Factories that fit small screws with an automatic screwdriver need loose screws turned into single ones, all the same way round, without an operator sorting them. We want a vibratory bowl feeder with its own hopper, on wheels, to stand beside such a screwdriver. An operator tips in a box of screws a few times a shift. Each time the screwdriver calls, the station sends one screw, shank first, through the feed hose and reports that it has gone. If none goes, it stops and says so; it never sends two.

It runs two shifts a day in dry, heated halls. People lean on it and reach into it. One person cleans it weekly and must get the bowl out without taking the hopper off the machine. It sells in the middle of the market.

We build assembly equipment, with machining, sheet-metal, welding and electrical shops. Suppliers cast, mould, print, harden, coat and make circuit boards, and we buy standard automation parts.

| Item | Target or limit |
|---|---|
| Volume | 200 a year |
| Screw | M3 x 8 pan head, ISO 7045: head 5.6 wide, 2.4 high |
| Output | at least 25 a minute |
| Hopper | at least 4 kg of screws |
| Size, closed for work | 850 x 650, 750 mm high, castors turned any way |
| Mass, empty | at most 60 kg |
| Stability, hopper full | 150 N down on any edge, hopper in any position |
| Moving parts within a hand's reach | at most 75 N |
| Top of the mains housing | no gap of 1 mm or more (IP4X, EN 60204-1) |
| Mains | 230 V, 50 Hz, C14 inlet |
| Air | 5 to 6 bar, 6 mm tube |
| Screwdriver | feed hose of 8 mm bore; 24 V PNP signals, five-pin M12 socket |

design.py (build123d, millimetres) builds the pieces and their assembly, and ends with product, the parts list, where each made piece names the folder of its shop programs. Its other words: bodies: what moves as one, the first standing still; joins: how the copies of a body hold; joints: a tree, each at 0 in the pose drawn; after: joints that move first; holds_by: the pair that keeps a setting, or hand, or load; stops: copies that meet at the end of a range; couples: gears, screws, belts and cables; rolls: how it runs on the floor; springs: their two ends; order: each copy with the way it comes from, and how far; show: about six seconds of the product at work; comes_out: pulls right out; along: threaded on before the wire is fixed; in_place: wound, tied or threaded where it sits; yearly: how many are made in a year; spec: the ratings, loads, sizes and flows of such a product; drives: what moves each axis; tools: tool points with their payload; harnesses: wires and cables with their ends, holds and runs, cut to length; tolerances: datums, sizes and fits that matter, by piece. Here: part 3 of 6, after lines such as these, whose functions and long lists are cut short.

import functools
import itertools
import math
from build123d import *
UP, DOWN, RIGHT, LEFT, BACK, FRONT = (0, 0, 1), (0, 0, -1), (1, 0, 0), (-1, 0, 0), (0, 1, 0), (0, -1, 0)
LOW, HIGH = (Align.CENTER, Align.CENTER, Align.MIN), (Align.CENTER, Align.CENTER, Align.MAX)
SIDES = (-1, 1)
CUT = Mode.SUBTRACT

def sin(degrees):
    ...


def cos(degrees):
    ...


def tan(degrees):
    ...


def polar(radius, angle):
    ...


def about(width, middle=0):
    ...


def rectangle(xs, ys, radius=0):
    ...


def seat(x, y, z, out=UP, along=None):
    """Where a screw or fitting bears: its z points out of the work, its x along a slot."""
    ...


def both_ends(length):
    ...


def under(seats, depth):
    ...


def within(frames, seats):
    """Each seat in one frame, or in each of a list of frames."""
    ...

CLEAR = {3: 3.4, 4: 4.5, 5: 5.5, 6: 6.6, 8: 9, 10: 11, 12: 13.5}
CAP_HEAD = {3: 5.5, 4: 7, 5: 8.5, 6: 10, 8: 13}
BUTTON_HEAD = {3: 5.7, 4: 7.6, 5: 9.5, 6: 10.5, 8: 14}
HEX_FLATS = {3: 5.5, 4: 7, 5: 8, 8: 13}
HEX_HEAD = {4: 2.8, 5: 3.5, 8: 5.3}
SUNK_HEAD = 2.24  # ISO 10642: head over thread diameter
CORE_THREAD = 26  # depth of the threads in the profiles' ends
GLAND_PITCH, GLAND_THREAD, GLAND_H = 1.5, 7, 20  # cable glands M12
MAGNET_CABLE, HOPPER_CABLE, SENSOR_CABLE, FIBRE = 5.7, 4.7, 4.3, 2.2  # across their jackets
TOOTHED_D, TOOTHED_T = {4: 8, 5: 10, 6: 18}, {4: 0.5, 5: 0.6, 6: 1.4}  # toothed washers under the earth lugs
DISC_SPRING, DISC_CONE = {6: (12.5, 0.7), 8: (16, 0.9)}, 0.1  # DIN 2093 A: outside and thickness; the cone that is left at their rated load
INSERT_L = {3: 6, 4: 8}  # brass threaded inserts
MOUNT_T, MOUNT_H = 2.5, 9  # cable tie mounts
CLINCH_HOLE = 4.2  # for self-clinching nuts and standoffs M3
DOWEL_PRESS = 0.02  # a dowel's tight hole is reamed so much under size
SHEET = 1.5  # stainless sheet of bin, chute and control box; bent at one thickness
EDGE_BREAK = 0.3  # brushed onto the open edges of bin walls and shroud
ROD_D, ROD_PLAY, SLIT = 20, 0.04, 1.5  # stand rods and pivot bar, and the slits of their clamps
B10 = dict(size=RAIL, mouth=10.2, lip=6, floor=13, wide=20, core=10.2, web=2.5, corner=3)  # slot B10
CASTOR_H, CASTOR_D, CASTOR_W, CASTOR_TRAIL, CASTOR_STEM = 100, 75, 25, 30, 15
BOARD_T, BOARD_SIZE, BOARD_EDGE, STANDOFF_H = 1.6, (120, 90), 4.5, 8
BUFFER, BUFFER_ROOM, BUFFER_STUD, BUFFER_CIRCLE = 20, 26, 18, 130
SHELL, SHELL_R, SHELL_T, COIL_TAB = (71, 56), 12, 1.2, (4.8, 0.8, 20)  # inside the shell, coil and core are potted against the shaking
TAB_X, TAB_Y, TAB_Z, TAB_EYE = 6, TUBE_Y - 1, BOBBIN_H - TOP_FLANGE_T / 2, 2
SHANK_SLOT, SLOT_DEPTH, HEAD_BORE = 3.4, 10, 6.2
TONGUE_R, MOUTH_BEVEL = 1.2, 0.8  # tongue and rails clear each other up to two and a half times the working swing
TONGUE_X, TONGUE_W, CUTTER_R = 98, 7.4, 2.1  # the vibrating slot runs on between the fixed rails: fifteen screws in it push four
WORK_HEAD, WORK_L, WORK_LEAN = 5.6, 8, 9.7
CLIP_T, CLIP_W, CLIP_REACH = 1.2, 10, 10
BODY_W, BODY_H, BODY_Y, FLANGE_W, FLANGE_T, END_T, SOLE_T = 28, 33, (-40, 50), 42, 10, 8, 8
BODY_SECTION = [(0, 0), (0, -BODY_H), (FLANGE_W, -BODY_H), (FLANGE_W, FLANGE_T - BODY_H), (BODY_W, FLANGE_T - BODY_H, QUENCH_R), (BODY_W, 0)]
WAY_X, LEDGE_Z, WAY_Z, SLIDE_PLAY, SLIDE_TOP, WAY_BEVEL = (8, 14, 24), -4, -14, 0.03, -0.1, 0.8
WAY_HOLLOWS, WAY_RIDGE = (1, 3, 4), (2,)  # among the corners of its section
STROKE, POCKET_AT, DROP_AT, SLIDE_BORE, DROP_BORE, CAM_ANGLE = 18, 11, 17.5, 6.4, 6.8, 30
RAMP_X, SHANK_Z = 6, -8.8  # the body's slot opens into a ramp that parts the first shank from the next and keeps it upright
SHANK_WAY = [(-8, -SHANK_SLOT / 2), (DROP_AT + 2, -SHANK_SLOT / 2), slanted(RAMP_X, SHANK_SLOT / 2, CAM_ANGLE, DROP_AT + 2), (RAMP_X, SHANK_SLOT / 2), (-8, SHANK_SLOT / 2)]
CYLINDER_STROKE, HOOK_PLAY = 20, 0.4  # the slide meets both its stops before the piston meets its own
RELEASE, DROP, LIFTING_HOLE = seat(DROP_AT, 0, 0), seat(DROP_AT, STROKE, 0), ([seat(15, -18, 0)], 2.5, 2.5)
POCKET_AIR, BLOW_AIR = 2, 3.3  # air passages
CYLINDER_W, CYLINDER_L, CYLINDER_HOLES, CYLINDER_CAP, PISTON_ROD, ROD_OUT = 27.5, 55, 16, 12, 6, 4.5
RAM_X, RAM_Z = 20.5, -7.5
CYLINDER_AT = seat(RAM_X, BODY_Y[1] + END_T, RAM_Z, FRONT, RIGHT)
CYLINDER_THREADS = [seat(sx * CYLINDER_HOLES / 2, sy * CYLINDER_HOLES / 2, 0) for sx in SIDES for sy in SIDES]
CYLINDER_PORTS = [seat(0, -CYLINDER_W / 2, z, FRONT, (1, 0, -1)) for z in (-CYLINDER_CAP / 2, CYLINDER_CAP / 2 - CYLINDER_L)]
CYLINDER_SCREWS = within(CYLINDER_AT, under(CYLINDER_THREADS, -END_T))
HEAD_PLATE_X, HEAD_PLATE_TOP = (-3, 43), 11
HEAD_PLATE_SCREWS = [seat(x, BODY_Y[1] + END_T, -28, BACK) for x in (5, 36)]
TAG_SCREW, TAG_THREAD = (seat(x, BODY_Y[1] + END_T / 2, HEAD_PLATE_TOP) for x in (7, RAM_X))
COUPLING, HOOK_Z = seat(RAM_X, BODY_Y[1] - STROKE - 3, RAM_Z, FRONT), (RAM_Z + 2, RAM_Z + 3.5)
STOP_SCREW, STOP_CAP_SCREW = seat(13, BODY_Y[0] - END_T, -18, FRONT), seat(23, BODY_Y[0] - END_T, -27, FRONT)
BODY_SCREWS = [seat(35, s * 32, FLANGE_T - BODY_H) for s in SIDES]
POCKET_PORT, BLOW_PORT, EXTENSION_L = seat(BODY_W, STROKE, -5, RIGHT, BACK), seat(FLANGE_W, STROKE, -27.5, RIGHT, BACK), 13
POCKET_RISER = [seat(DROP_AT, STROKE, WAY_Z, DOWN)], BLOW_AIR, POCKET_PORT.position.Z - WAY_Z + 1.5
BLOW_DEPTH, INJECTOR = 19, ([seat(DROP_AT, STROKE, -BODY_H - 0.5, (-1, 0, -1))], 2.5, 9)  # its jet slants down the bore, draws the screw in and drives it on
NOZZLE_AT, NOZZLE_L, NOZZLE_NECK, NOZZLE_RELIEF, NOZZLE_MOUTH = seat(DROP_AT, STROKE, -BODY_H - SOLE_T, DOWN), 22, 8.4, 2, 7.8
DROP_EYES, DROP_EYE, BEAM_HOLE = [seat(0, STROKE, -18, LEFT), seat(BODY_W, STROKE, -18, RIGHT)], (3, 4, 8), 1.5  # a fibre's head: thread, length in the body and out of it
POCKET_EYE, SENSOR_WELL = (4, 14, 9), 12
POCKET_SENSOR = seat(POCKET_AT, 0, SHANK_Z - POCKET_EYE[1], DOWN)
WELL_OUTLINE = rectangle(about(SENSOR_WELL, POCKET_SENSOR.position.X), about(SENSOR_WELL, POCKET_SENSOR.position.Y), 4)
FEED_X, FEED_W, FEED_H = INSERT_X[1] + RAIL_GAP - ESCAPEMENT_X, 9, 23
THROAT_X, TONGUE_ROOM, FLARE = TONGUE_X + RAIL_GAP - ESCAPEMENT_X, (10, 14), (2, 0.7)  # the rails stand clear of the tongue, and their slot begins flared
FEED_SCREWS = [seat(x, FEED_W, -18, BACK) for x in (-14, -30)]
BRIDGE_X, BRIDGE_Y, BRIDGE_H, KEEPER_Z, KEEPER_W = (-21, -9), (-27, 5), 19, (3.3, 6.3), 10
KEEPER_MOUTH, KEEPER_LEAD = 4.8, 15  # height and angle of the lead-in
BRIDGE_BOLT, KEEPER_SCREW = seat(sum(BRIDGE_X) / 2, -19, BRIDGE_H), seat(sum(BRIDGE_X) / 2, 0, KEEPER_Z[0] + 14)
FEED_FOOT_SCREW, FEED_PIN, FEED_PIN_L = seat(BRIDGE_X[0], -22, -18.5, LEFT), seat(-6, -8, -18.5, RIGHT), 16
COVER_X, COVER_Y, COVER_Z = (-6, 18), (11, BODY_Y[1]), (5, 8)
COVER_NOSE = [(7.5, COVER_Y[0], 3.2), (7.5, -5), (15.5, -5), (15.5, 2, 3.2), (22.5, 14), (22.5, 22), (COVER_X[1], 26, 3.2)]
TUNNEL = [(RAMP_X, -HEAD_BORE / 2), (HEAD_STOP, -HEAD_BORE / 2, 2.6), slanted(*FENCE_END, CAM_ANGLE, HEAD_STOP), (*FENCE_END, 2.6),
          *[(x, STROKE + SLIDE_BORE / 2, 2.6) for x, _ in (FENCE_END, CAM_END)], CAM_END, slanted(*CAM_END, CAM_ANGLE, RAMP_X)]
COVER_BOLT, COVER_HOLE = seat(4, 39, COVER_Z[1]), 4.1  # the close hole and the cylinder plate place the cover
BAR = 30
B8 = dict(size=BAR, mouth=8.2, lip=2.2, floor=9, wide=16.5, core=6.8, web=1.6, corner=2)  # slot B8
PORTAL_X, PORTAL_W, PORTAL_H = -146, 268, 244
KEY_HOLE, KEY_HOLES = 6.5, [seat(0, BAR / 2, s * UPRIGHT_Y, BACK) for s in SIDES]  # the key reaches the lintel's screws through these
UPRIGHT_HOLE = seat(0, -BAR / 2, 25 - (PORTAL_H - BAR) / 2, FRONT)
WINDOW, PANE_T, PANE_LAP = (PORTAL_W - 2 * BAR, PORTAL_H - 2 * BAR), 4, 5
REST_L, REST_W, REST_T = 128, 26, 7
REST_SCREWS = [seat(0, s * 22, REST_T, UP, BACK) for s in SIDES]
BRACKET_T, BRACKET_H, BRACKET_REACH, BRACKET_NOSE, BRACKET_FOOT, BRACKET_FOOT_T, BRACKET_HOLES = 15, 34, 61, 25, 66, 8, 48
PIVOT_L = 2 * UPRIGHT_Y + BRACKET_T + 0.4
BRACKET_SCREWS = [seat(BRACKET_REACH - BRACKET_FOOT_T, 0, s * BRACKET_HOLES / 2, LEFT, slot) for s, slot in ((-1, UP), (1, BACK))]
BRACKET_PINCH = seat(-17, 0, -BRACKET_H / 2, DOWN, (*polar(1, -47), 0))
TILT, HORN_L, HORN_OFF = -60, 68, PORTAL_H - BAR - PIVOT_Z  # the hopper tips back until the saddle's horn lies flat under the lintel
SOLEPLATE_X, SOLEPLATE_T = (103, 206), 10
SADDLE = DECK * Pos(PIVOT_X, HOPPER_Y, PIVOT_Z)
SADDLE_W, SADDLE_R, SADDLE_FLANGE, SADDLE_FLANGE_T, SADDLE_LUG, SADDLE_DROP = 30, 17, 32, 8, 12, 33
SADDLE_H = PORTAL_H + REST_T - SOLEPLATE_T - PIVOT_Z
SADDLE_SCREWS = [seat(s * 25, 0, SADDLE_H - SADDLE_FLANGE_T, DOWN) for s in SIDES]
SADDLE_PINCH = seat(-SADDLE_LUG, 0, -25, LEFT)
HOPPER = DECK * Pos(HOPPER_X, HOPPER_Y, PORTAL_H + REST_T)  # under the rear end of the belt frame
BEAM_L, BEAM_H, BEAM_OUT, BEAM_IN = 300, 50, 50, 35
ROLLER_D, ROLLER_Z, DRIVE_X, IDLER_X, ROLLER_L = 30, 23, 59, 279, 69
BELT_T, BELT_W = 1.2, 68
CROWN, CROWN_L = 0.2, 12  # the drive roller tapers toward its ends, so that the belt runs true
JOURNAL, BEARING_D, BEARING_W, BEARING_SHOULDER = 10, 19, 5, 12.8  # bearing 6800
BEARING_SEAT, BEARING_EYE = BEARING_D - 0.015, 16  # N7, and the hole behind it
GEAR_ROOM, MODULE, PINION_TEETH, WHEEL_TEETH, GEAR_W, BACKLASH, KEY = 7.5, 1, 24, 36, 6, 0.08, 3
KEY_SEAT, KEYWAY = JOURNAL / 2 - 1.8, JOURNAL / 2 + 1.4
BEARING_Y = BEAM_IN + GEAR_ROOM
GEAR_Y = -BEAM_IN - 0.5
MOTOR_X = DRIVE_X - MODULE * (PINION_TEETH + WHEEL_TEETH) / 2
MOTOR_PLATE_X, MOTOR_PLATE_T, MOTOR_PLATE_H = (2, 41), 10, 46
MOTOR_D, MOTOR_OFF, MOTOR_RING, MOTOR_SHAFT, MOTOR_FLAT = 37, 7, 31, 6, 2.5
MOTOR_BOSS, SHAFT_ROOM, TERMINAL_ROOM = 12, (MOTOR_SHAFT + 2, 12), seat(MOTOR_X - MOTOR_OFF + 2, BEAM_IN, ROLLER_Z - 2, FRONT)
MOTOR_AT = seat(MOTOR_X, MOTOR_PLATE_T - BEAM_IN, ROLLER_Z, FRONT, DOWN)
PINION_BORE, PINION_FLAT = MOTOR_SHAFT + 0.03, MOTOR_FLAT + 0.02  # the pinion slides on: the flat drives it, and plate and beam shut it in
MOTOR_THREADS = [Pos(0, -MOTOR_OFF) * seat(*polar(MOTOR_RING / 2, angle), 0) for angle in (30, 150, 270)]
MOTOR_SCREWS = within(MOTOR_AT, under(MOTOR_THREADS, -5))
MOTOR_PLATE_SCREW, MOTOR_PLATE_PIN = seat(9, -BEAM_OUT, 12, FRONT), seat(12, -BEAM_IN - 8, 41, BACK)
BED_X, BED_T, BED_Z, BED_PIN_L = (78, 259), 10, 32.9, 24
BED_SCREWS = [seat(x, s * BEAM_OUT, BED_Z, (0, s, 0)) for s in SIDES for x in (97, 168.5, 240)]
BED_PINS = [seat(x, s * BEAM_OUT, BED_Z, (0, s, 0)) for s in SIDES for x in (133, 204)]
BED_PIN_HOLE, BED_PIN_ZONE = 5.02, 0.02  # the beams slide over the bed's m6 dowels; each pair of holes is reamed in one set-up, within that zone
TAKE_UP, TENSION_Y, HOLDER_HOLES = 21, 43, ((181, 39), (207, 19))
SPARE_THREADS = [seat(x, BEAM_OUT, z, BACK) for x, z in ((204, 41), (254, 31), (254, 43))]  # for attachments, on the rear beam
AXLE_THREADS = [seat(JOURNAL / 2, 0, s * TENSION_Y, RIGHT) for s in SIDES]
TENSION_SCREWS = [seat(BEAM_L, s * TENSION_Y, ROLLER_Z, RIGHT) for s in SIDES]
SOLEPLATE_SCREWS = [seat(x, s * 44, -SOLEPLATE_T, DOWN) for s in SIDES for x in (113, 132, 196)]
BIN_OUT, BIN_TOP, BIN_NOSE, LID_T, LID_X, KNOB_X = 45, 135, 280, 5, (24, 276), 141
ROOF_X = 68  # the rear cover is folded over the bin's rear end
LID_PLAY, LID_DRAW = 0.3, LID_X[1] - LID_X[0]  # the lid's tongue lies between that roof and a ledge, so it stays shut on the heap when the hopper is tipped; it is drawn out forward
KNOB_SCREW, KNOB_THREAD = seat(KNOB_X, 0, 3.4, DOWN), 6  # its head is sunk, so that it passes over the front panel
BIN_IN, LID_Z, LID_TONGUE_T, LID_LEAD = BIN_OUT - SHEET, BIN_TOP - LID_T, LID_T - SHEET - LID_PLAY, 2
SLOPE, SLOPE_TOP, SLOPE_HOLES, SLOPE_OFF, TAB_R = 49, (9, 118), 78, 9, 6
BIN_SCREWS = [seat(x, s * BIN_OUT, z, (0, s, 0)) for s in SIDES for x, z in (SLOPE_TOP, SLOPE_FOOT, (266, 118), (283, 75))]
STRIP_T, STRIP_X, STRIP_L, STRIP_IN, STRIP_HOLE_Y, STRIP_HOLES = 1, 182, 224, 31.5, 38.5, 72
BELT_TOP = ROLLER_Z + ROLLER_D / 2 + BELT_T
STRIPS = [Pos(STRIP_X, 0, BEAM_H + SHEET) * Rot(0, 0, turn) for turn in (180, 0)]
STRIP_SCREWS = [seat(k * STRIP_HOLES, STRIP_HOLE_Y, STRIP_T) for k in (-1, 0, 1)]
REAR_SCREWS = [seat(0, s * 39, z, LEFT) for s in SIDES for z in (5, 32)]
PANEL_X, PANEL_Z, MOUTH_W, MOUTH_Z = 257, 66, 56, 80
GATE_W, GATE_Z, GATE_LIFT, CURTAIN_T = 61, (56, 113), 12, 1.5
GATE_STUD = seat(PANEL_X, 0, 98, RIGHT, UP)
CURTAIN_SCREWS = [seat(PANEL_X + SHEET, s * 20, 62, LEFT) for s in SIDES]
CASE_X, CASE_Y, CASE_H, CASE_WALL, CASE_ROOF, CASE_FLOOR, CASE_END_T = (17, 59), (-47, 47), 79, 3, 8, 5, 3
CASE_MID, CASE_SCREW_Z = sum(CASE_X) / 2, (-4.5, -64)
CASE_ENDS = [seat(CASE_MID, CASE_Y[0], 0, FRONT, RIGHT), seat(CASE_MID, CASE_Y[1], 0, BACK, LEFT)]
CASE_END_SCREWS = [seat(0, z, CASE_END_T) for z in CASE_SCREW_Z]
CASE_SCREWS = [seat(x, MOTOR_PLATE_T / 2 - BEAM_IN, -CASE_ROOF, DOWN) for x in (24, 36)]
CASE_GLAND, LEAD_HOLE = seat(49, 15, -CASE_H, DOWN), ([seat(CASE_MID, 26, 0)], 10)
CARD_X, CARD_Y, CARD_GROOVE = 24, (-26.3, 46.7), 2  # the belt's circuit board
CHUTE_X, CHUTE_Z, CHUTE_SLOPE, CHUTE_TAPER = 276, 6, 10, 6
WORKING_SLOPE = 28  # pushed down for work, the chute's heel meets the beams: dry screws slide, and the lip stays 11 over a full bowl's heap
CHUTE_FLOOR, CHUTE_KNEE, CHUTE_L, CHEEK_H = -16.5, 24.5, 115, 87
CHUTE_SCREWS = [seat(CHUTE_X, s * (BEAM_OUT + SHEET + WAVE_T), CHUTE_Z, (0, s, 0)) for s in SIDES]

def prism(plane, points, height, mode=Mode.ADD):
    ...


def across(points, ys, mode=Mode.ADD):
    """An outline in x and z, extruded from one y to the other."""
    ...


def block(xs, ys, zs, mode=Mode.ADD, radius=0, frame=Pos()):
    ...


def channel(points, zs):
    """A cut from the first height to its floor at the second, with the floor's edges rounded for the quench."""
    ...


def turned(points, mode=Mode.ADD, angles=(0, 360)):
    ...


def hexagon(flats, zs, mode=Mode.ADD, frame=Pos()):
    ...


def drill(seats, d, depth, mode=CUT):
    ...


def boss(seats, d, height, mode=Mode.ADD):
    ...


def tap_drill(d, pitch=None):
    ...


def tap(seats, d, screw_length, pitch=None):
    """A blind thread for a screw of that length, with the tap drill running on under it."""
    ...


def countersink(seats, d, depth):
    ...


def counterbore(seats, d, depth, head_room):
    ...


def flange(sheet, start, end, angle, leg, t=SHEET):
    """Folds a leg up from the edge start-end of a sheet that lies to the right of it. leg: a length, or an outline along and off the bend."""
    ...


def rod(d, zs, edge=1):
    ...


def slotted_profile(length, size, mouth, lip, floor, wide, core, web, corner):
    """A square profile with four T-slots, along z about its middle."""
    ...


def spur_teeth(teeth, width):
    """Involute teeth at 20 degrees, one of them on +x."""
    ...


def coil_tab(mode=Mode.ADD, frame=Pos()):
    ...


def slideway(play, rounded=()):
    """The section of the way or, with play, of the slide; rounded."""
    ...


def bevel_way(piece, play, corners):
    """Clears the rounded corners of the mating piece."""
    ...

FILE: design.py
def make_escapement_body():
    with BuildPart() as body:
        across(BODY_SECTION, BODY_Y)
        across(slideway(0, WAY_HOLLOWS), BODY_Y, CUT)
        bevel_way(body, 0, WAY_RIDGE)
        channel(SHANK_WAY, (0, SHANK_Z))
        drill([DROP], DROP_BORE, BODY_H)  # the screw drops here
        drill([POCKET_PORT], 5, BODY_W - WAY_X[2])  # M5
        tap([BLOW_PORT], 5, 4)
        drill([BLOW_PORT], BLOW_AIR, BLOW_DEPTH)
        drill(*INJECTOR)
        tap(DROP_EYES, *DROP_EYE[:2])
        drill(DROP_EYES[:1], BEAM_HOLE, BODY_W)
        drill([POCKET_SENSOR], *POCKET_EYE[:2])  # M4
        channel(WELL_OUTLINE, (-BODY_H, POCKET_SENSOR.position.Z))
        drill(BODY_SCREWS, CLEAR[5], FLANGE_T)
        tap([FEED_FOOT_SCREW], 4, 30)
        boss([FEED_PIN], 4 - DOWEL_PRESS, FEED_PIN_L + 1, CUT)
        tap([STOP_SCREW], 5, 16)
        tap([STOP_CAP_SCREW, COVER_BOLT, *HEAD_PLATE_SCREWS], 4, 16)
    return body.part


def make_pocket_slide():
    end, head = BODY_Y[1] - STROKE, COUPLING.position.Y
    with BuildPart() as slide:
        across(slideway(SLIDE_PLAY, WAY_RIDGE), (BODY_Y[0], end))
        bevel_way(slide, SLIDE_PLAY, WAY_HOLLOWS)
        drill([RELEASE], SLIDE_BORE, -WAY_Z)
        block((WAY_X[0], DROP_AT), about(SHANK_SLOT), (WAY_Z, 0), CUT)
        drill([POCKET_PORT], POCKET_AIR, BODY_W - DROP_AT)
        drill(*POCKET_RISER)
        channel(rectangle((RAM_X - 4.5, BODY_W), (head - 2.9 - HOOK_PLAY, head + 0.1), 1.6), (WAY_Z, HOOK_Z[1]))  # hooks over the rod's screw
        channel(rectangle(about(CLEAR[3], RAM_X), (head - 1, end + 1)), (WAY_Z, HOOK_Z[0]))
        drill(*LIFTING_HOLE)
    return slide.part


def make_stop_plate():
    with BuildPart() as plate:
        across(BODY_SECTION, (BODY_Y[0] - END_T, BODY_Y[0]))
        countersink([STOP_SCREW], 5, END_T)
        drill([STOP_CAP_SCREW], CLEAR[4], END_T)
    return plate.part


def make_cylinder_plate():
    with BuildPart() as plate:
        block(HEAD_PLATE_X, (BODY_Y[1], BODY_Y[1] + END_T), (-BODY_H, HEAD_PLATE_TOP))
        boss([CYLINDER_AT], PISTON_ROD + 2, END_T, CUT)
        countersink(CYLINDER_SCREWS, 4, END_T)
        drill(HEAD_PLATE_SCREWS, CLEAR[4], END_T)
        tap([TAG_SCREW, TAG_THREAD], 3, 5)
    return plate.part


def feed_slot():
    """Between the two rails: room for the outlet's tongue, then the flared slot for the shanks."""
    (wide, deep), (run, flare), side = TONGUE_ROOM, FLARE, SHANK_SLOT / 2
    half = [(FEED_X - MOUTH_BEVEL, wide / 2 + 2 * MOUTH_BEVEL), (FEED_X + MOUTH_BEVEL, wide / 2), (THROAT_X, wide / 2, CUTTER_R), (THROAT_X, side + flare), (THROAT_X + run, side), (2, side)]
    channel(half + [(x, -y, *blend) for x, y, *blend in half[::-1]], (0, -deep))


def make_outer_feed_rail():
    with BuildPart() as rail:
        block((FEED_X, 0), (0, FEED_W), (-FEED_H, 0))
        feed_slot()
        drill(FEED_SCREWS, CLEAR[3], FEED_W)
    return rail.part


def make_inner_feed_rail():
    with BuildPart() as rail:
        prism(Plane.XY.offset(-FEED_H), [(FEED_X, 0), (FEED_X, -FEED_W + 2), (BRIDGE_X[0] - 12, -FEED_W - 5), (BRIDGE_X[0], -FEED_W - 5, 4), (BRIDGE_X[0], BRIDGE_Y[0]), (0, BRIDGE_Y[0]), (0, 0)], FEED_H)
        feed_slot()
        tap(FEED_SCREWS, 3, 16)
        drill([FEED_FOOT_SCREW], CLEAR[4], -BRIDGE_X[0])
        boss(under([FEED_PIN], 1), 4, FEED_PIN_L, CUT)
        tap([BRIDGE_BOLT], 5, 30)
        drill([BRIDGE_BOLT], tap_drill(5), BRIDGE_H + FEED_H)
    return rail.part


def make_keeper_bridge():
    (y0, y1), foot = BRIDGE_Y, -KEEPER_W / 2
    with BuildPart() as bridge:
        prism(Plane.YZ.offset(BRIDGE_X[0]), [(y0, 0), (foot, 0), (foot, KEEPER_Z[1]), (y1, KEEPER_Z[1]), (y1, BRIDGE_H), (y0, BRIDGE_H)], BRIDGE_X[1] - BRIDGE_X[0])
        drill([BRIDGE_BOLT], CLEAR[5], BRIDGE_H)
        counterbore([KEEPER_SCREW], 3, BRIDGE_H, BRIDGE_H)
    return bridge.part


def make_keeper_strip():
    """Lies over the heads, so that the screws can't climb out of the rails."""
    (low, top), end = KEEPER_Z, COVER_NOSE[0][0] - 0.5
    with BuildPart() as strip:
        across([(FEED_X, top), (FEED_X, KEEPER_MOUTH), (FEED_X + (KEEPER_MOUTH - low) / tan(KEEPER_LEAD), low), (end, low), (end, top)], about(KEEPER_W))
        drill([KEEPER_SCREW], 3, BRIDGE_H)  # M3
    return strip.part


def make_slide_cover():
    """Keeps the slide down. The tunnel in its nose stops the first screw's head, and then leads it over to the slide's bore."""
    (front, back), (low, top) = COVER_Y, COVER_Z
    with BuildPart() as cover:
        block(COVER_X, COVER_Y, COVER_Z)
        prism(Plane.XY, [(0, back), (0, front), *COVER_NOSE, (COVER_X[1], back)], low)
        prism(Plane.XY, TUNNEL, KEEPER_Z[0], CUT)
        drill([COVER_BOLT], COVER_HOLE, top)
    return cover.part


def make_outlet_nozzle():
    """Takes a feed hose of 8 mm bore; its mouth leads the heads in."""
    bore, mouth = HEAD_BORE / 2, NOZZLE_MOUTH / 2
    with BuildPart() as nozzle:
        turned([(bore, 0.5 - SOLE_T + mouth - bore), (mouth, 0.5 - SOLE_T), (4.4, 0.5 - SOLE_T), (5, 1.1 - SOLE_T), (5, -NOZZLE_RELIEF), (NOZZLE_NECK / 2, -NOZZLE_RELIEF), (NOZZLE_NECK / 2, 0),
                (8, 0), (8, NOZZLE_L - 2), (6, NOZZLE_L), (4, NOZZLE_L), (4, 38), (3.7, 40), (bore, 40)])
    return nozzle.part


# ---------------------------------------------------------------- portal and hopper mount
def make_upright():
    length = PORTAL_H - BAR
    with BuildPart() as upright:
        slotted_profile(length, **B8)
        drill(both_ends(length), 8, CORE_THREAD)  # M8 in the core
        drill([UPRIGHT_HOLE], KEY_HOLE, BAR)
    return upright.part


def make_lintel():
    with BuildPart() as lintel:
        slotted_profile(PORTAL_W, **B8)
        drill(KEY_HOLES, KEY_HOLE, BAR)
    return lintel.part


def make_sill():
    with BuildPart() as sill:
        slotted_profile(WINDOW[0], **B8)
    return sill.part


def window(lap, thickness, mode=Mode.ADD):
    Box(WINDOW[0] + 2 * lap, WINDOW[1] + 2 * lap, thickness, mode=mode)


def make_pane():
    with BuildPart() as pane:
        window(PANE_LAP, PANE_T)
    return pane.part


def make_pane_gasket():
    with BuildPart() as gasket:
        window(PANE_LAP + 2, B8["mouth"])
        window(-5, B8["mouth"], CUT)
        window(PANE_LAP, PANE_T, CUT)
    return gasket.part


def make_hopper_rest():
    with BuildPart() as rest:
        Box(REST_W, REST_L, REST_T, align=LOW)
        countersink(REST_SCREWS, 6, REST_T)
    return rest.part


def make_pivot_bracket():
    heel = BRACKET_REACH - BRACKET_FOOT_T
    half = [(-BRACKET_NOSE, BRACKET_H / 2), (heel, BRACKET_H / 2, 2), (heel, BRACKET_FOOT / 2), (BRACKET_REACH, BRACKET_FOOT / 2)]  # round inside corner
    with BuildPart() as bracket:
        across(half + [(x, -z, *blend) for x, z, *blend in half[::-1]], about(BRACKET_T))
        drill([seat(0, BRACKET_T / 2, 0, BACK)], ROD_D, BRACKET_T)
        block((-BRACKET_NOSE, 0), about(BRACKET_T), about(SLIT), CUT)
        drill([BRACKET_PINCH], 6, BRACKET_H)  # M6 beyond the slit
        drill([BRACKET_PINCH], CLEAR[6], BRACKET_H / 2)
        drill(BRACKET_SCREWS, CLEAR[6], BRACKET_FOOT_T)
    return bracket.part


def make_pivot_bar():
    with BuildPart() as bar:
        rod(ROD_D - ROD_PLAY, about(PIVOT_L))
        tap(both_ends(PIVOT_L), 8, 14)
    return bar.part


def make_hopper_saddle():
    neck = SADDLE_H - SADDLE_FLANGE_T
    half = [(SADDLE_LUG, neck, 4), (SADDLE_FLANGE, neck), (SADDLE_FLANGE, SADDLE_H)]
    root, armpit = (HORN_OFF * cos(TILT) - SADDLE_DROP) / sin(TILT), (SADDLE_LUG + HORN_OFF * sin(TILT)) / cos(TILT)
    horn = [(x * cos(TILT) - z * sin(TILT), x * sin(TILT) + z * cos(TILT), *blend) for x, z, *blend in ((root, -HORN_OFF, 5), (HORN_L, -HORN_OFF, 8), (HORN_L, HORN_OFF, 1), (armpit, HORN_OFF))]
    with BuildPart() as saddle:
        across([(-SADDLE_LUG, -SADDLE_DROP, 3), *horn, *half, *[(-x, *rest) for x, *rest in half[::-1]]], about(SADDLE_W))
        drill([seat(0, SADDLE_W / 2, 0, BACK)], 2 * SADDLE_R, SADDLE_W, Mode.ADD)
        on_boss = lambda at: abs(math.hypot(at.X, at.Z) - SADDLE_R) < 0.01 and min(abs(at.X), abs(at.Z)) > 1
        fillet([edge for edge in saddle.edges().filter_by(Axis.Y) if on_boss(edge.center())], 5)
        drill([seat(0, SADDLE_W / 2, 0, BACK)], ROD_D, SADDLE_W)
        block(about(SLIT), about(SADDLE_W), (-SADDLE_DROP, 0), CUT)
        tap([SADDLE_PINCH], 8, 25)  # beyond the slit
        drill([SADDLE_PINCH], CLEAR[8], SADDLE_LUG)
        drill(SADDLE_SCREWS, CLEAR[6], SADDLE_FLANGE_T)
    return saddle.part


def make_hopper_soleplate():
    with BuildPart() as plate:
        block(SOLEPLATE_X, about(2 * BEAM_OUT), (-SOLEPLATE_T, 0))
        drill(SOLEPLATE_SCREWS, CLEAR[5], SOLEPLATE_T)
        drill(within(HOPPER.inverse() * SADDLE, SADDLE_SCREWS), 6, SADDLE_FLANGE_T + SOLEPLATE_T)  # M6
    return plate.part


# ---------------------------------------------------------------- belt hopper
def on_beam(s, x, z=ROLLER_Z, outside=False):
    return seat(x, s * BEAM_OUT, z, (0, s, 0)) if outside else seat(x, s * BEAM_IN, z, (0, -s, 0))

def side_beam(s):
    """What the two beams have alike; s is the side."""
    block((0, BEAM_L), (s * BEAM_IN, s * BEAM_OUT), (0, BEAM_H))
    block((0, SHEET), about(2 * BIN_IN), (0, BEAM_H), CUT)  # the rear cover lies flush
    drill([on_beam(s, DRIVE_X)], BEARING_EYE, BEAM_OUT)
    drill([on_beam(s, DRIVE_X)], BEARING_SEAT, GEAR_ROOM + BEARING_W)
    across(rectangle(about(TAKE_UP, IDLER_X), about(JOURNAL + 0.1, ROLLER_Z), JOURNAL / 2), about(2 * BEAM_OUT), CUT)
    drill(TENSION_SCREWS, CLEAR[4], BEAM_L - IDLER_X)
    countersink(BED_SCREWS, 4, BEAM_OUT - BEAM_IN)
    drill(BED_PINS, BED_PIN_HOLE, BEAM_OUT - BEAM_IN)
    tap([on_beam(s, x, z, outside=True) for x, z in HOLDER_HOLES], 3, 5)  # for a cable holder
    tap(SOLEPLATE_SCREWS, 5, 20)
    tap(CHUTE_SCREWS, 5, 10)
    tap(within(STRIPS, STRIP_SCREWS) + REAR_SCREWS, 3, 8)


def make_gear_side_beam():
    with BuildPart() as beam:
        side_beam(-1)
        drill([on_beam(-1, DRIVE_X)], MODULE * (WHEEL_TEETH + 4), GEAR_ROOM)  # the gears run shut in here
        drill([on_beam(-1, MOTOR_X)], MODULE * (PINION_TEETH + 5), GEAR_ROOM)
        drill([on_beam(-1, MOTOR_X)], *SHAFT_ROOM)
        countersink([MOTOR_PLATE_SCREW], 4, BEAM_OUT - BEAM_IN)
        boss(under([MOTOR_PLATE_PIN], 1), 4, 20, CUT)
    return beam.part


def make_plain_side_beam():
    with BuildPart() as beam:
        side_beam(1)
        tap(SPARE_THREADS, 4, 5)
        drill([TERMINAL_ROOM], 30, GEAR_ROOM)  # room for the motor's terminals
    return beam.part


def make_slider_bed():
    with BuildPart() as bed:
        block(BED_X, about(2 * BEAM_IN), about(BED_T, BED_Z))
        chamfer(bed.faces().sort_by(Axis.Z)[-1].edges().filter_by(Axis.Y), 1)
        tap(BED_SCREWS, 4, 25)
        drill(BED_PINS, 5 - DOWEL_PRESS, BED_PIN_L + 2)
    return bed.part


def make_motor_plate():
    with BuildPart() as plate:
        block(MOTOR_PLATE_X, (-BEAM_IN, MOTOR_PLATE_T - BEAM_IN), (0, MOTOR_PLATE_H))
        boss([MOTOR_AT], MOTOR_BOSS + 0.1, MOTOR_PLATE_T, CUT)
        counterbore(MOTOR_SCREWS, 3, MOTOR_PLATE_T, MOTOR_PLATE_T)
        drill([MOTOR_PLATE_SCREW], 4, BEAM_OUT)  # M4
        boss([MOTOR_PLATE_PIN], 4 - DOWEL_PRESS, 20, CUT)
        tap(CASE_SCREWS, 4, 16)
    return plate.part


def make_drive_roller():
    journal, end, rim = JOURNAL / 2, BEAM_OUT - 0.5, ROLLER_D / 2 - CROWN
    half = [(ROLLER_D / 2, ROLLER_L / 2 - CROWN_L), (rim, ROLLER_L / 2 - 0.5), (rim - 0.5, ROLLER_L / 2), (BEARING_SHOULDER / 2, ROLLER_L / 2)]
    spindle = lambda shoulder: [(BEARING_SHOULDER / 2, shoulder), (journal, shoulder), (journal, end - 0.5), (journal - 0.5, end), (0, end)]
    with BuildPart() as roller:
        turned([(r, -z) for r, z in (half + spindle(BEARING_Y))[::-1]] + half + spindle(-GEAR_Y))
        prism(Plane.YZ.offset(KEY_SEAT), rectangle(about(KEY), (-GEAR_Y + 0.4, -GEAR_Y + GEAR_W + 0.6), KEY / 2 - 0.01), KEY, CUT)  # keyed shaft 10
    return roller.part


def make_roller_gear():
    with BuildPart() as gear:
        spur_teeth(WHEEL_TEETH, GEAR_W)
        boss([Pos()], BEARING_SHOULDER + 3.2, BEARING_Y + GEAR_Y - 0.5)
        boss([Pos()], JOURNAL, GEAR_ROOM, CUT)
        block((0, KEYWAY), about(KEY), (0, GEAR_ROOM), CUT)  # keyed hub 10
    return gear.part


def make_motor_pinion():
    with BuildPart() as pinion:
        spur_teeth(PINION_TEETH, GEAR_W)
        with BuildSketch():
            Circle(PINION_BORE / 2)
            with Locations((0, PINION_FLAT)):
                Rectangle(MOTOR_SHAFT, MOTOR_SHAFT, align=(Align.CENTER, Align.MIN), mode=CUT)
        extrude(amount=GEAR_W, mode=CUT)
    return pinion.part


def make_idler_roller():
    with BuildPart() as roller:
        rod(ROLLER_D, about(ROLLER_L), 0.5)
        Cylinder(BEARING_EYE / 2, ROLLER_L, mode=CUT)
        drill(both_ends(ROLLER_L), BEARING_SEAT, BEARING_W)
    return roller.part


def make_idler_axle():
    with BuildPart() as axle:
        rod(JOURNAL, about(2 * BEAM_OUT - 1), 0.5)
        Cylinder(BEARING_SHOULDER / 2, ROLLER_L - 2 * BEARING_W)
        drill(AXLE_THREADS, 4, JOURNAL)  # M4 for the tension screws
    return axle.part


def make_belt():
    with BuildPart() as belt:
        with BuildSketch(Plane.XZ):
            SlotCenterToCenter(IDLER_X - DRIVE_X, ROLLER_D + 2 * BELT_T)
            SlotCenterToCenter(IDLER_X - DRIVE_X, ROLLER_D, mode=CUT)
        extrude(amount=BELT_W / 2, both=True)
    return belt.part


def make_rear_side_wall(brushed=True):
    face, knee, end = Plane.XZ.offset(-BIN_OUT), BEAM_H + 2 * SHEET, BEAM_L - 2
    with BuildPart() as wall:
        prism(face, [(0, knee), (end, knee), (BIN_NOSE, BIN_TOP, 3), (0, BIN_TOP)], SHEET)
        if brushed:
            chamfer(wall.edges().filter_by(Plane.XZ).filter_by_position(Axis.Z, knee + 1, BIN_TOP + 1), EDGE_BREAK)
        flange(face, (end, knee), (2, knee), 90, 8)
        drill(BIN_SCREWS, CLEAR[4], SHEET)
        drill([seat(171, BIN_OUT, SLOPE_TOP[1], BACK)], CLEAR[4], SHEET)
        drill(within(STRIPS, STRIP_SCREWS), CLEAR[3], STRIP_T + SHEET)
    return wall.part


def make_front_side_wall(brushed=True):
    with BuildPart() as wall:
        mirror(make_rear_side_wall(brushed), about=Plane.XZ)
    return wall.part


def make_side_strip():  # keeps screws off the belt's edge
    top, knee = Plane((0, 0, STRIP_T), x_dir=LEFT, z_dir=DOWN), STRIP_IN + 2 * STRIP_T
    with BuildPart() as strip:
        prism(top, rectangle(about(STRIP_L), (knee, BIN_IN - SHEET)), STRIP_T)
        flange(top, (STRIP_L / 2, knee), (-STRIP_L / 2, knee), 90, BEAM_H + SHEET - STRIP_T - BELT_TOP - 0.5, STRIP_T)
        drill(STRIP_SCREWS, CLEAR[3], STRIP_T)
    return strip.part


def make_sloping_wall():  # covers the motor and leads the heap onto the belt
    origin = Vector(SLOPE_TOP[0] + SLOPE_OFF * sin(SLOPE), 0, SLOPE_TOP[1] + SLOPE_OFF * cos(SLOPE))
    face = Plane(origin, x_dir=(cos(SLOPE), 0, -sin(SLOPE)), z_dir=(-sin(SLOPE), 0, -cos(SLOPE)))
    back = Plane(face.offset(SHEET).origin, x_dir=face.x_dir, z_dir=-face.z_dir)
    down_to = lambda z: (origin.Z - z) / sin(SLOPE)
    top, shoulder, toe = down_to(LID_Z - SHEET * (2 + cos(SLOPE))), down_to(BEAM_H + 4), down_to(BELT_TOP + 2)
    edge, tongue, span, depth = BIN_IN - 2 * SHEET, STRIP_IN - 0.5, SLOPE_HOLES + TAB_R, SLOPE_OFF + TAB_R - 2 * SHEET
    ledge, wide = ROOF_X + LID_LEAD - origin.X - top * cos(SLOPE) - SHEET * sin(SLOPE), BIN_IN - LID_PLAY
    with BuildPart() as wall:
        prism(face, [(top, 0), (toe, 0), (toe, tongue), (shoulder, tongue), (shoulder, edge), (top, edge)], SHEET)
        flange(face, (0, edge), (span, edge), 90, [(0, 0), (span, 0), (span, depth, TAB_R), (-TAB_R, depth, TAB_R), (-TAB_R, 1), (0, 1)])
        flange(back, (top, -edge), (top, 0), 180 - SLOPE, [(0, 0), (edge, 0), (edge, ledge), (edge - wide, ledge), (edge - wide, TAB_R)])  # the ledge for the lid's tongue
        mirror(about=Plane.XZ)
        drill(BIN_SCREWS, CLEAR[4], 2 * SHEET)
    return wall.part


def make_rear_cover():
    (near, far), knee = about(2 * (BIN_IN - LID_PLAY)), BIN_TOP - 2 * SHEET
    with BuildPart() as cover:
        prism(Plane.YZ, [(near, 0, 1), (far, 0, 1), (far, knee), (near, knee)], SHEET)
        flange(Plane.YZ, (near, knee), (far, knee), 90, ROOF_X - 2 * SHEET)
        drill(REAR_SCREWS, CLEAR[3], SHEET)
    return cover.part


def make_front_panel():
    face, edge, top = Plane.YZ.offset(PANEL_X), BIN_IN - 2 * SHEET, LID_Z - 2 * SHEET
    span = top - 3 - PANEL_Z
    with BuildPart() as panel:
        prism(face, [(0, MOUTH_Z), (MOUTH_W / 2, MOUTH_Z, 3), (MOUTH_W / 2, PANEL_Z - 10), (edge, PANEL_Z - 10), (edge, top), (0, top)], SHEET)
        flange(face, (edge, PANEL_Z + span), (edge, PANEL_Z), 90, [(0, 0), (span, 0), (span, 32, 4), (0, 14, 4)])
        flange(face, (0, top), (edge, top), 90, LID_X[1] - PANEL_X - 2 * SHEET)  # the lid lies on it
        mirror(about=Plane.XZ)
        drill(BIN_SCREWS, CLEAR[4], 2 * SHEET)
        boss([GATE_STUD], 4, SHEET, CUT)
    return panel.part


def make_gate():
    face, stud = Plane.YZ.offset(PANEL_X + SHEET), GATE_STUD.position.Z
    with BuildPart() as gate:
        prism(face, rectangle(about(GATE_W), GATE_Z), SHEET)
        flange(face, (-GATE_W / 2, GATE_Z[1]), (GATE_W / 2, GATE_Z[1]), 90, 21)
        prism(face, rectangle(about(4.3), (stud - GATE_LIFT - 2, stud + 2), 2), SHEET, CUT)
        drill(CURTAIN_SCREWS, CLEAR[3], SHEET)
    return gate.part


def make_curtain():  # holds back the heap while the belt stands
    with BuildPart() as curtain:
        prism(Plane.YZ.offset(PANEL_X + 2 * SHEET), rectangle(about(GATE_W), (BELT_TOP + 1, GATE_Z[0] + 12), 1), CURTAIN_T)
        drill(CURTAIN_SCREWS, CLEAR[3], SHEET + CURTAIN_T)
    return curtain.part


def make_lid():
    with BuildPart() as lid:
        block(LID_X, about(2 * BIN_IN - 0.6), (0, LID_T), radius=1.5)
        block((0, ROOF_X), about(2 * BIN_OUT), (LID_TONGUE_T, LID_T), CUT)  # the tongue
        across([(LID_X[0], LID_TONGUE_T - LID_LEAD), (LID_X[0] + LID_LEAD, LID_TONGUE_T), (LID_X[0], LID_TONGUE_T)], about(2 * BIN_OUT), CUT)
        counterbore([KNOB_SCREW], KNOB_THREAD, LID_T, LID_T)
    return lid.part


def make_chute():
    floor, edge = Plane.XY.offset(CHUTE_FLOOR), BEAM_OUT - SHEET
    relief, rise = 3, 0.5  # where the two bends meet
    root, tip = ((CHUTE_KNEE + run * cos(CHUTE_TAPER), edge - run * sin(CHUTE_TAPER)) for run in (relief, CHUTE_L))
    fold, high = CHUTE_L - relief, CHEEK_H - rise
    ear = [(0, 0), (high, 0), (high + 9, 20, 40), (high + 5, 57.5, 8), (12, 57.5, 8), (0, 43, 20)]  # up from the floor, back from the knee
    heel = (CHUTE_Z + (CHUTE_FLOOR + SHEET) * cos(WORKING_SLOPE)) / sin(WORKING_SLOPE)
    with BuildPart() as chute:
        prism(floor, [(heel, 0), (tip[0], 0), tip, root, (root[0], edge - relief), (heel, edge - relief)], SHEET)
        cheek = flange(floor, root, tip, 90, [(0, 0), (fold, 0), (fold - 6, 27, 10), (-relief, CHEEK_H), (-relief, rise), (0, rise)])
        flange(cheek, (-relief, rise), (-relief, CHEEK_H), CHUTE_TAPER, ear)
        drill([seat(0, BEAM_OUT + SHEET, 0, BACK)], CLEAR[5], SHEET)
        mirror(about=Plane.XZ)
    return chute.part


def make_belt_control_case():
    """A length of hollow section; the board slides into its grooves."""
    floor = CASE_FLOOR - CASE_H
    with BuildPart() as case:
        across(rectangle(CASE_X, (-CASE_H, 0), 1), CASE_Y)
        across(rectangle((CASE_X[0] + CASE_WALL, CASE_X[1] - CASE_WALL), (floor, -CASE_ROOF)), CASE_Y, CUT)
        across(rectangle(about(BOARD_T + 0.4, CARD_X + BOARD_T / 2), (floor - CARD_GROOVE, CARD_GROOVE - CASE_ROOF)), CASE_Y, CUT)
        across(rectangle(about(7, CASE_MID), (-CASE_H, CASE_SCREW_Z[1] + 3.5), 2), CASE_Y)
        tap(within(CASE_ENDS, CASE_END_SCREWS), 3, 10)
        drill(CASE_SCREWS, CLEAR[4], CASE_ROOF)
        drill([CASE_GLAND], 12, CASE_FLOOR)  # M12 x 1.5
        drill(*LEAD_HOLE, CASE_ROOF)  # for the motor's leads
    return case.part


def make_case_end():
    with BuildPart() as end:
        block(about(CASE_X[1] - CASE_X[0]), (-CASE_H, 0), (0, CASE_END_T), radius=1)
        countersink(CASE_END_SCREWS, 3, CASE_END_T)
    return end.part


def make_belt_board():  # switches the belt motor at the controller's call, after a delay
    with BuildPart() as board:
        block(CARD_Y, (CASE_FLOOR - CASE_H - CARD_GROOVE, CARD_GROOVE - CASE_ROOF - 0.3), (0, BOARD_T))
    return board.part


# ---------------------------------------------------------------- bought: fasteners
def shank(d, length):
    edge = min(0.12 * d, 0.6)
    return [(0, -length), (d / 2 - edge, -length), (d / 2, edge - length)]


@functools.cache
def make_cap_screw(d, length):  # ISO 4762
    r = CAP_HEAD[d] / 2
    with BuildPart() as screw:
        turned([*shank(d, length), (d / 2, 0), (r, 0), (r, 0.9 * d), (r - 0.09 * d, d), (0, d)])
        hexagon(0.8 * d, (0.45 * d, d), CUT)
    return screw.part


@functools.cache
def make_button_screw(d, length):  # ISO 7380
    r, high = BUTTON_HEAD[d] / 2, 0.55 * d
    with BuildPart() as screw:
        with BuildSketch(Plane.XZ):
            with BuildLine():
                Polyline((0.4 * r, high), (0, high), *shank(d, length), (d / 2, 0), (r, 0), (r, 0.15 * high))
                RadiusArc((r, 0.15 * high), (0.4 * r, high), -1.15 * r)
            make_face()
        revolve(axis=Axis.Z)
        hexagon(0.6 * d, (0.2 * d, d), CUT)
    return screw.part


@functools.cache
def make_sunk_screw(d, length):  # ISO 10642
    with BuildPart() as screw:
        turned([*shank(d, length), (d / 2, (1 - SUNK_HEAD) * d / 2), (SUNK_HEAD * d / 2, 0), (0, 0)])
        hexagon(0.62 * d, (-0.44 * d, 0), CUT)
    return screw.part


@functools.cache
def make_hex_bolt(d, length):  # ISO 4017
    flats, high = HEX_FLATS[d], HEX_HEAD[d]
    with BuildPart() as bolt:
        turned([*shank(d, length), (d / 2, 0), (0.6 * flats, 0), (0.6 * flats, 0.8 * high), (0.48 * flats, high), (0, high)])
        hexagon(flats, (-length, high), Mode.INTERSECT)
    return bolt.part


@functools.cache
def make_set_screw(d, length):  # ISO 4026
    with BuildPart() as screw:
        turned([*shank(d, length), (d / 2, 0), (0, 0)])
        hexagon(d / 2, (-d / 2, 0), CUT)
    return screw.part


@functools.cache
def make_nut(d, flats=None, high=None):  # ISO 4032, or a thin panel nut
    with BuildPart() as nut:
        hexagon(flats or HEX_FLATS[d], (0, high or 0.8 * d))
        Hole(d / 2)
    return nut.part


@functools.cache
def make_ring(bore, outside, width):  # washers, bearing rings, standoffs
    with BuildPart() as ring:
        turned(rectangle((bore / 2, outside / 2), (0, width)))
    return ring.part


@functools.cache
def make_toothed_washer(d):  # as pressed flat
    with BuildPart() as washer:
        with BuildSketch():
            Circle(TOOTHED_D[d] / 2)
            Circle(d / 2 + 0.15, mode=CUT)
            with PolarLocations(TOOTHED_D[d] / 2, 12):
                Rectangle(2, 0.6, mode=CUT)
        extrude(amount=TOOTHED_T[d])
    return washer.part


@functools.cache
def make_disc_spring(d):  # as loaded
    (outside, t), bore = DISC_SPRING[d], d / 2 + 0.1
    with BuildPart() as spring:
        turned([(bore, DISC_CONE), (outside / 2, 0), (outside / 2, t), (bore, DISC_CONE + t)])
    return spring.part


@functools.cache
def make_insert(d):  # knurled brass, pressed hot into the plastic
    with BuildPart() as insert:
        turned(rectangle((d / 2, (d + 1) / 2), (-INSERT_L[d], 0)))
    return insert.part


@functools.cache
def make_dowel(d, length):  # ISO 2338
    with BuildPart() as pin:
        rod(d, (0, length), 0.4)
    return pin.part


def make_key():  # DIN 6885 A 3 x 3 x 6
    with BuildPart() as key:
        prism(Plane.YZ, rectangle(about(KEY), (0, GEAR_W), KEY / 2 - 0.01), KEY)
    return key.part


@functools.cache
def make_workpiece():  # ISO 7045 M3 x 8
    with BuildPart() as screw:
        turned([*shank(3, WORK_L), (1.5, 0), (WORK_HEAD / 2, 0), (WORK_HEAD / 2, 2.4, 1.2), (0, 2.4)])
        for turn in (0, 90):
            block(about(3), about(0.6), (1, 3), CUT, frame=Rot(0, 0, turn))
    return screw.part


@functools.cache
def make_clinch_nut():  # M3
    with BuildPart() as nut:
        turned([(1.5, -0.9), (CLINCH_HOLE / 2, -0.9), (CLINCH_HOLE / 2, 0), (3.15, 0), (3.15, 1.5), (1.5, 1.5)])
    return nut.part


def make_wing_nut():  # DIN 315 M4
    with BuildPart() as nut:
        Cone(4, 3.2, 5.2, align=LOW)
        for s in SIDES:
            across([(s * 2.5, 1.5), (s * 10, 6, 2), (s * 10, 10.4, 2), (s * 6, 10.4, 1), (s * 2.5, 5)], about(1.6))
        Hole(2)
    return nut.part


def slot_nut(d, mouth, wide, thick):
    half = [(mouth / 2 - 0.2, 1.2), (mouth / 2 - 0.2, 0), (wide / 2 - 1, 0), (wide / 2 - 1, -2.5), (wide / 2 + 1.5 - thick, -thick)]
    with BuildPart() as nut:
        prism(Plane.YZ.offset(-10), half + [(-y, z) for y, z in half[::-1]], 20)
        Hole(d / 2)
    return nut.part


@functools.cache
def make_rail_nut(d):  # slot nut B10
    return slot_nut(d, B10["mouth"], B10["wide"], 6)


@functools.cache
def make_portal_nut():  # slot nut B8
    return slot_nut(6, B8["mouth"], B8["wide"], 5)


def make_o_ring():  # 19 x 3, stretched over the post to mark the link's height
    with BuildPart() as ring:
        Torus(11, 1.5)
    return ring.part


# ---------------------------------------------------------------- bought: units
CASTOR_AXLE = seat(CASTOR_TRAIL, 0, CASTOR_D / 2 - CASTOR_H, BACK)
MOTOR_TAGS, TAG_PITCH = seat(0, 1.5 - MOTOR_OFF, -62, BACK, RIGHT), 22
BANJO_MOUTH, SWITCH_LEAD, M12_MOUTH = seat(19, 0, 7.5, RIGHT), seat(-2.25, 0, -6, LEFT), 13
POT_FLAT = about(6), (-3, -1.5), (9, 19)  # D shaft 6 x 4.5
M12_PINS, SOCKET_TAIL = [seat(*polar(2.5, angle), 3) for angle in range(45, 360, 90)], seat(26, 0, 24, RIGHT)


@functools.cache
def make_castor_head():
    with BuildPart() as head:
        turned([(0, -9.9), (8.5, -9.9), (8.5, -7.9), (6, -7.9), (6, -5), (22, -5), (22, 0, 2.5), (5, 0), (5, CASTOR_STEM - 1), (4, CASTOR_STEM), (0, CASTOR_STEM)])
    return head.part


@functools.cache
def make_castor_fork():
    top, axle, hub, t = -5.2, CASTOR_AXLE.position.Z, 29, 2.5
    with BuildPart() as fork:
        drill([seat(0, 0, top)], 48, t, Mode.ADD)
        for s in SIDES:
            across([(-15, top), (CASTOR_TRAIL - 6, axle - 10, 8), (CASTOR_TRAIL + 12, axle - 10, 8), (CASTOR_TRAIL + 12, -18), (15, top)], (s * hub / 2, s * (hub / 2 + t)))
        across([(28, -22.5), (46, -22.5), (80, -31), (80, -28), (46, -20), (28, -20)], about(hub))  # brake pedal
        with Locations(CASTOR_AXLE):
            Cylinder(4, hub + 4 * t)
        drill([Pos()], 12.2, 10)
    return fork.part


@functools.cache
def make_castor_wheel():
    half = [(4.1, 14.3), (9, 14.3), (9, 6), (0.37 * CASTOR_D, 6), (0.37 * CASTOR_D, CASTOR_W / 2), (CASTOR_D / 2, CASTOR_W / 2, 5)]
    with BuildPart() as wheel:
        turned(half + [(r, -z, *blend) for r, z, *blend in half[::-1]])
    return wheel.part


@functools.cache
def make_buffer_foot():
    with BuildPart() as plate:
        turned([(3, 0), (9.7, 0), (9.7, 2), (4.7, 2), (4.7, 7), (0, 7), (0, 6), (3, 6)])
    return plate.part


@functools.cache
def make_buffer_rubber():
    with BuildPart() as rubber:
        turned([(4.7, 2), (BUFFER / 2, 2), (BUFFER / 2, BUFFER - 2), (0, BUFFER - 2), (0, 7), (4.7, 7)])
    return rubber.part


@functools.cache
def make_buffer_stud():
    tip = BUFFER + BUFFER_STUD
    with BuildPart() as plate:
        turned([(0, BUFFER - 2), (9.7, BUFFER - 2), (9.7, BUFFER), (3, BUFFER), (3, tip - 0.7), (2.3, tip), (0, tip)])
    return plate.part


@functools.cache
def make_gland(cable):  # M12 x 1.5, its seal drawn shut on the cable
    with BuildPart() as gland:
        turned([(3.6, -GLAND_THREAD), (6, -GLAND_THREAD), (6, 0), (7.2, 0), (7.2, GLAND_H, 3), (cable / 2, GLAND_H), (cable / 2, 13), (3.6, 13)])
        hexagon(15, (0, 4))
        hexagon(15, (6, 13))
        boss([Pos()], 7.2, 13, CUT)
    return gland.part


@functools.cache
def make_coil_tab():  # IEC 61210, 4.8 x 0.8
    with BuildPart() as tab:
        coil_tab()
        chamfer(tab.edges().filter_by(Axis.Y).group_by(Axis.Z)[-1], 0.8)
        drill([seat(0, 1, z, BACK) for z in (TAB_EYE, COIL_TAB[2] - 3.2)], 1.4, 2)
    return tab.part


def make_lead_bush():
    outside, tip = LEAD_HOLE[1] / 2, -CASE_ROOF - 2
    with BuildPart() as bush:
        turned([(outside - 1, tip), (outside - 0.2, tip), (outside + 0.5, -CASE_ROOF), (outside, -CASE_ROOF), (outside, 0), (outside + 1.5, 0), (outside + 1.5, 1), (outside - 1, 1, 0.8)])
        for turn in (45, 135):
            block(about(1.5), about(4 * outside), (tip, -2), CUT, frame=Rot(0, 0, turn))
    return bush.part


def make_cable_clip():
    eye = [seat(-CLIP_REACH, CLIP_W / 2, CLIP_T + SENSOR_CABLE / 2, BACK)]
    with BuildPart() as clip:
        prism(Plane.XY, [(-CLIP_REACH, -CLIP_W / 2), (CLIP_W / 2, -CLIP_W / 2, 4), (CLIP_W / 2, CLIP_W / 2, 4), (-CLIP_REACH, CLIP_W / 2)], 2 * CLIP_T)
        drill(eye, SENSOR_CABLE + 2 * CLIP_T, CLIP_W, Mode.ADD)
        drill(eye, SENSOR_CABLE, CLIP_W)
        Hole(CLEAR[4] / 2)
    return clip.part


@functools.cache
def make_tie_mount():
    with BuildPart() as mount:
        block(about(16), about(24), (0, MOUNT_H), radius=2)
        block(about(7), about(24), (MOUNT_T, MOUNT_H - 2), CUT)
        counterbore([seat(0, 0, MOUNT_T)], 6, MOUNT_T, MOUNT_H)
    return mount.part


def make_star_knob():
    with BuildPart() as knob:
        with BuildSketch(Plane.XY.offset(15)) as star:
            Circle(20.5)
            with PolarLocations(24, 6, 30):
                Circle(7.5, mode=CUT)
            fillet(star.vertices(), 2.4)
        extrude(amount=11)
        fillet(knob.faces().sort_by(Axis.Z)[-1].edges(), 2)
        Cylinder(10, 15, align=LOW)
        Cylinder(KNOB_THREAD / 2, 14, align=LOW, mode=CUT)
    return knob.part


def make_clamping_lever():
    with BuildPart() as lever:
        for x, z, wide, high in ((0, 17, 9, 9), (13, 21, 8, 7), (30, 28, 9, 6), (45, 33, 10, 5)):
            with BuildSketch(Plane((x, 0, z), x_dir=BACK, z_dir=RIGHT)):
                Ellipse(wide / 2, high / 2)
        loft()
        fillet(lever.edges().group_by(Axis.X)[-1], 1.1)
        turned([*shank(6, 30), (3, 0), (5, 0), (5, 4), (6.8, 4), (6, 24.5, 1.5), (0, 24.5)])
    return lever.part


def make_gear_motor():
    with BuildPart() as motor:
        with Locations((0, -MOTOR_OFF)):
            Cylinder(MOTOR_D / 2, 26.5, align=HIGH)
            Cylinder(17.25, 57.3, align=HIGH)
            Cylinder(5, 59.8, align=HIGH)
        for s in SIDES:
            block(about(0.5, s * TAG_PITCH / 2), (-4.7, 1.3), (-3, 0), frame=MOTOR_TAGS)
        Cylinder(MOTOR_BOSS / 2, 6, align=LOW)
        Cylinder(MOTOR_SHAFT / 2 + 0.03, 12, mode=CUT)
        drill(MOTOR_THREADS, 3, 6)
    return motor.part


def make_gear_motor_shaft():
    with BuildPart() as shaft:
        rod(MOTOR_SHAFT, (-5.9, 21), 0.4)
        block(about(MOTOR_SHAFT), (MOTOR_FLAT, MOTOR_SHAFT), (9, 21), CUT)
    return shaft.part


def make_air_cylinder():
    barrel, tie_screws = (CYLINDER_CAP - CYLINDER_L, -CYLINDER_CAP), under(CYLINDER_THREADS, CYLINDER_L - 4)
    with BuildPart() as body:
        for side, zs in ((CYLINDER_W, (barrel[1], 0)), (CYLINDER_W - 0.6, barrel), (CYLINDER_W, (-CYLINDER_L, barrel[0]))):
            block(about(side), about(side), zs, radius=5)
        for turn in (-90, 0, 90):  # grooves for switches
            block(about(5.2), (CYLINDER_W / 2 - 4.5, CYLINDER_W), (-CYLINDER_L, 0), CUT, frame=Rot(0, 0, turn))
        drill(tie_screws, 7.5, 4)
        drill(tie_screws, 6.8, 3.8, Mode.ADD)
        for head in tie_screws:
            hexagon(4.2, (-4, -1), CUT, head)
        drill(CYLINDER_THREADS, 4, CYLINDER_L)
        boss([Pos(0, 0, -CYLINDER_L)], 6, 2, CUT)  # centring hole
        drill(CYLINDER_PORTS, 5, 4.5)
        drill([Pos()], PISTON_ROD + 0.1, CYLINDER_L - CYLINDER_CAP)
    return body.part


def make_piston_rod():
    with BuildPart() as ram:
        rod(PISTON_ROD, (CYLINDER_CAP - CYLINDER_L + 0.5, ROD_OUT), 0.4)
        drill([seat(0, 0, ROD_OUT)], 3, 11)
    return ram.part


def make_cylinder_switch():
    with BuildPart() as switch:
        Box(4.5, 5.2, 20)
    return switch.part
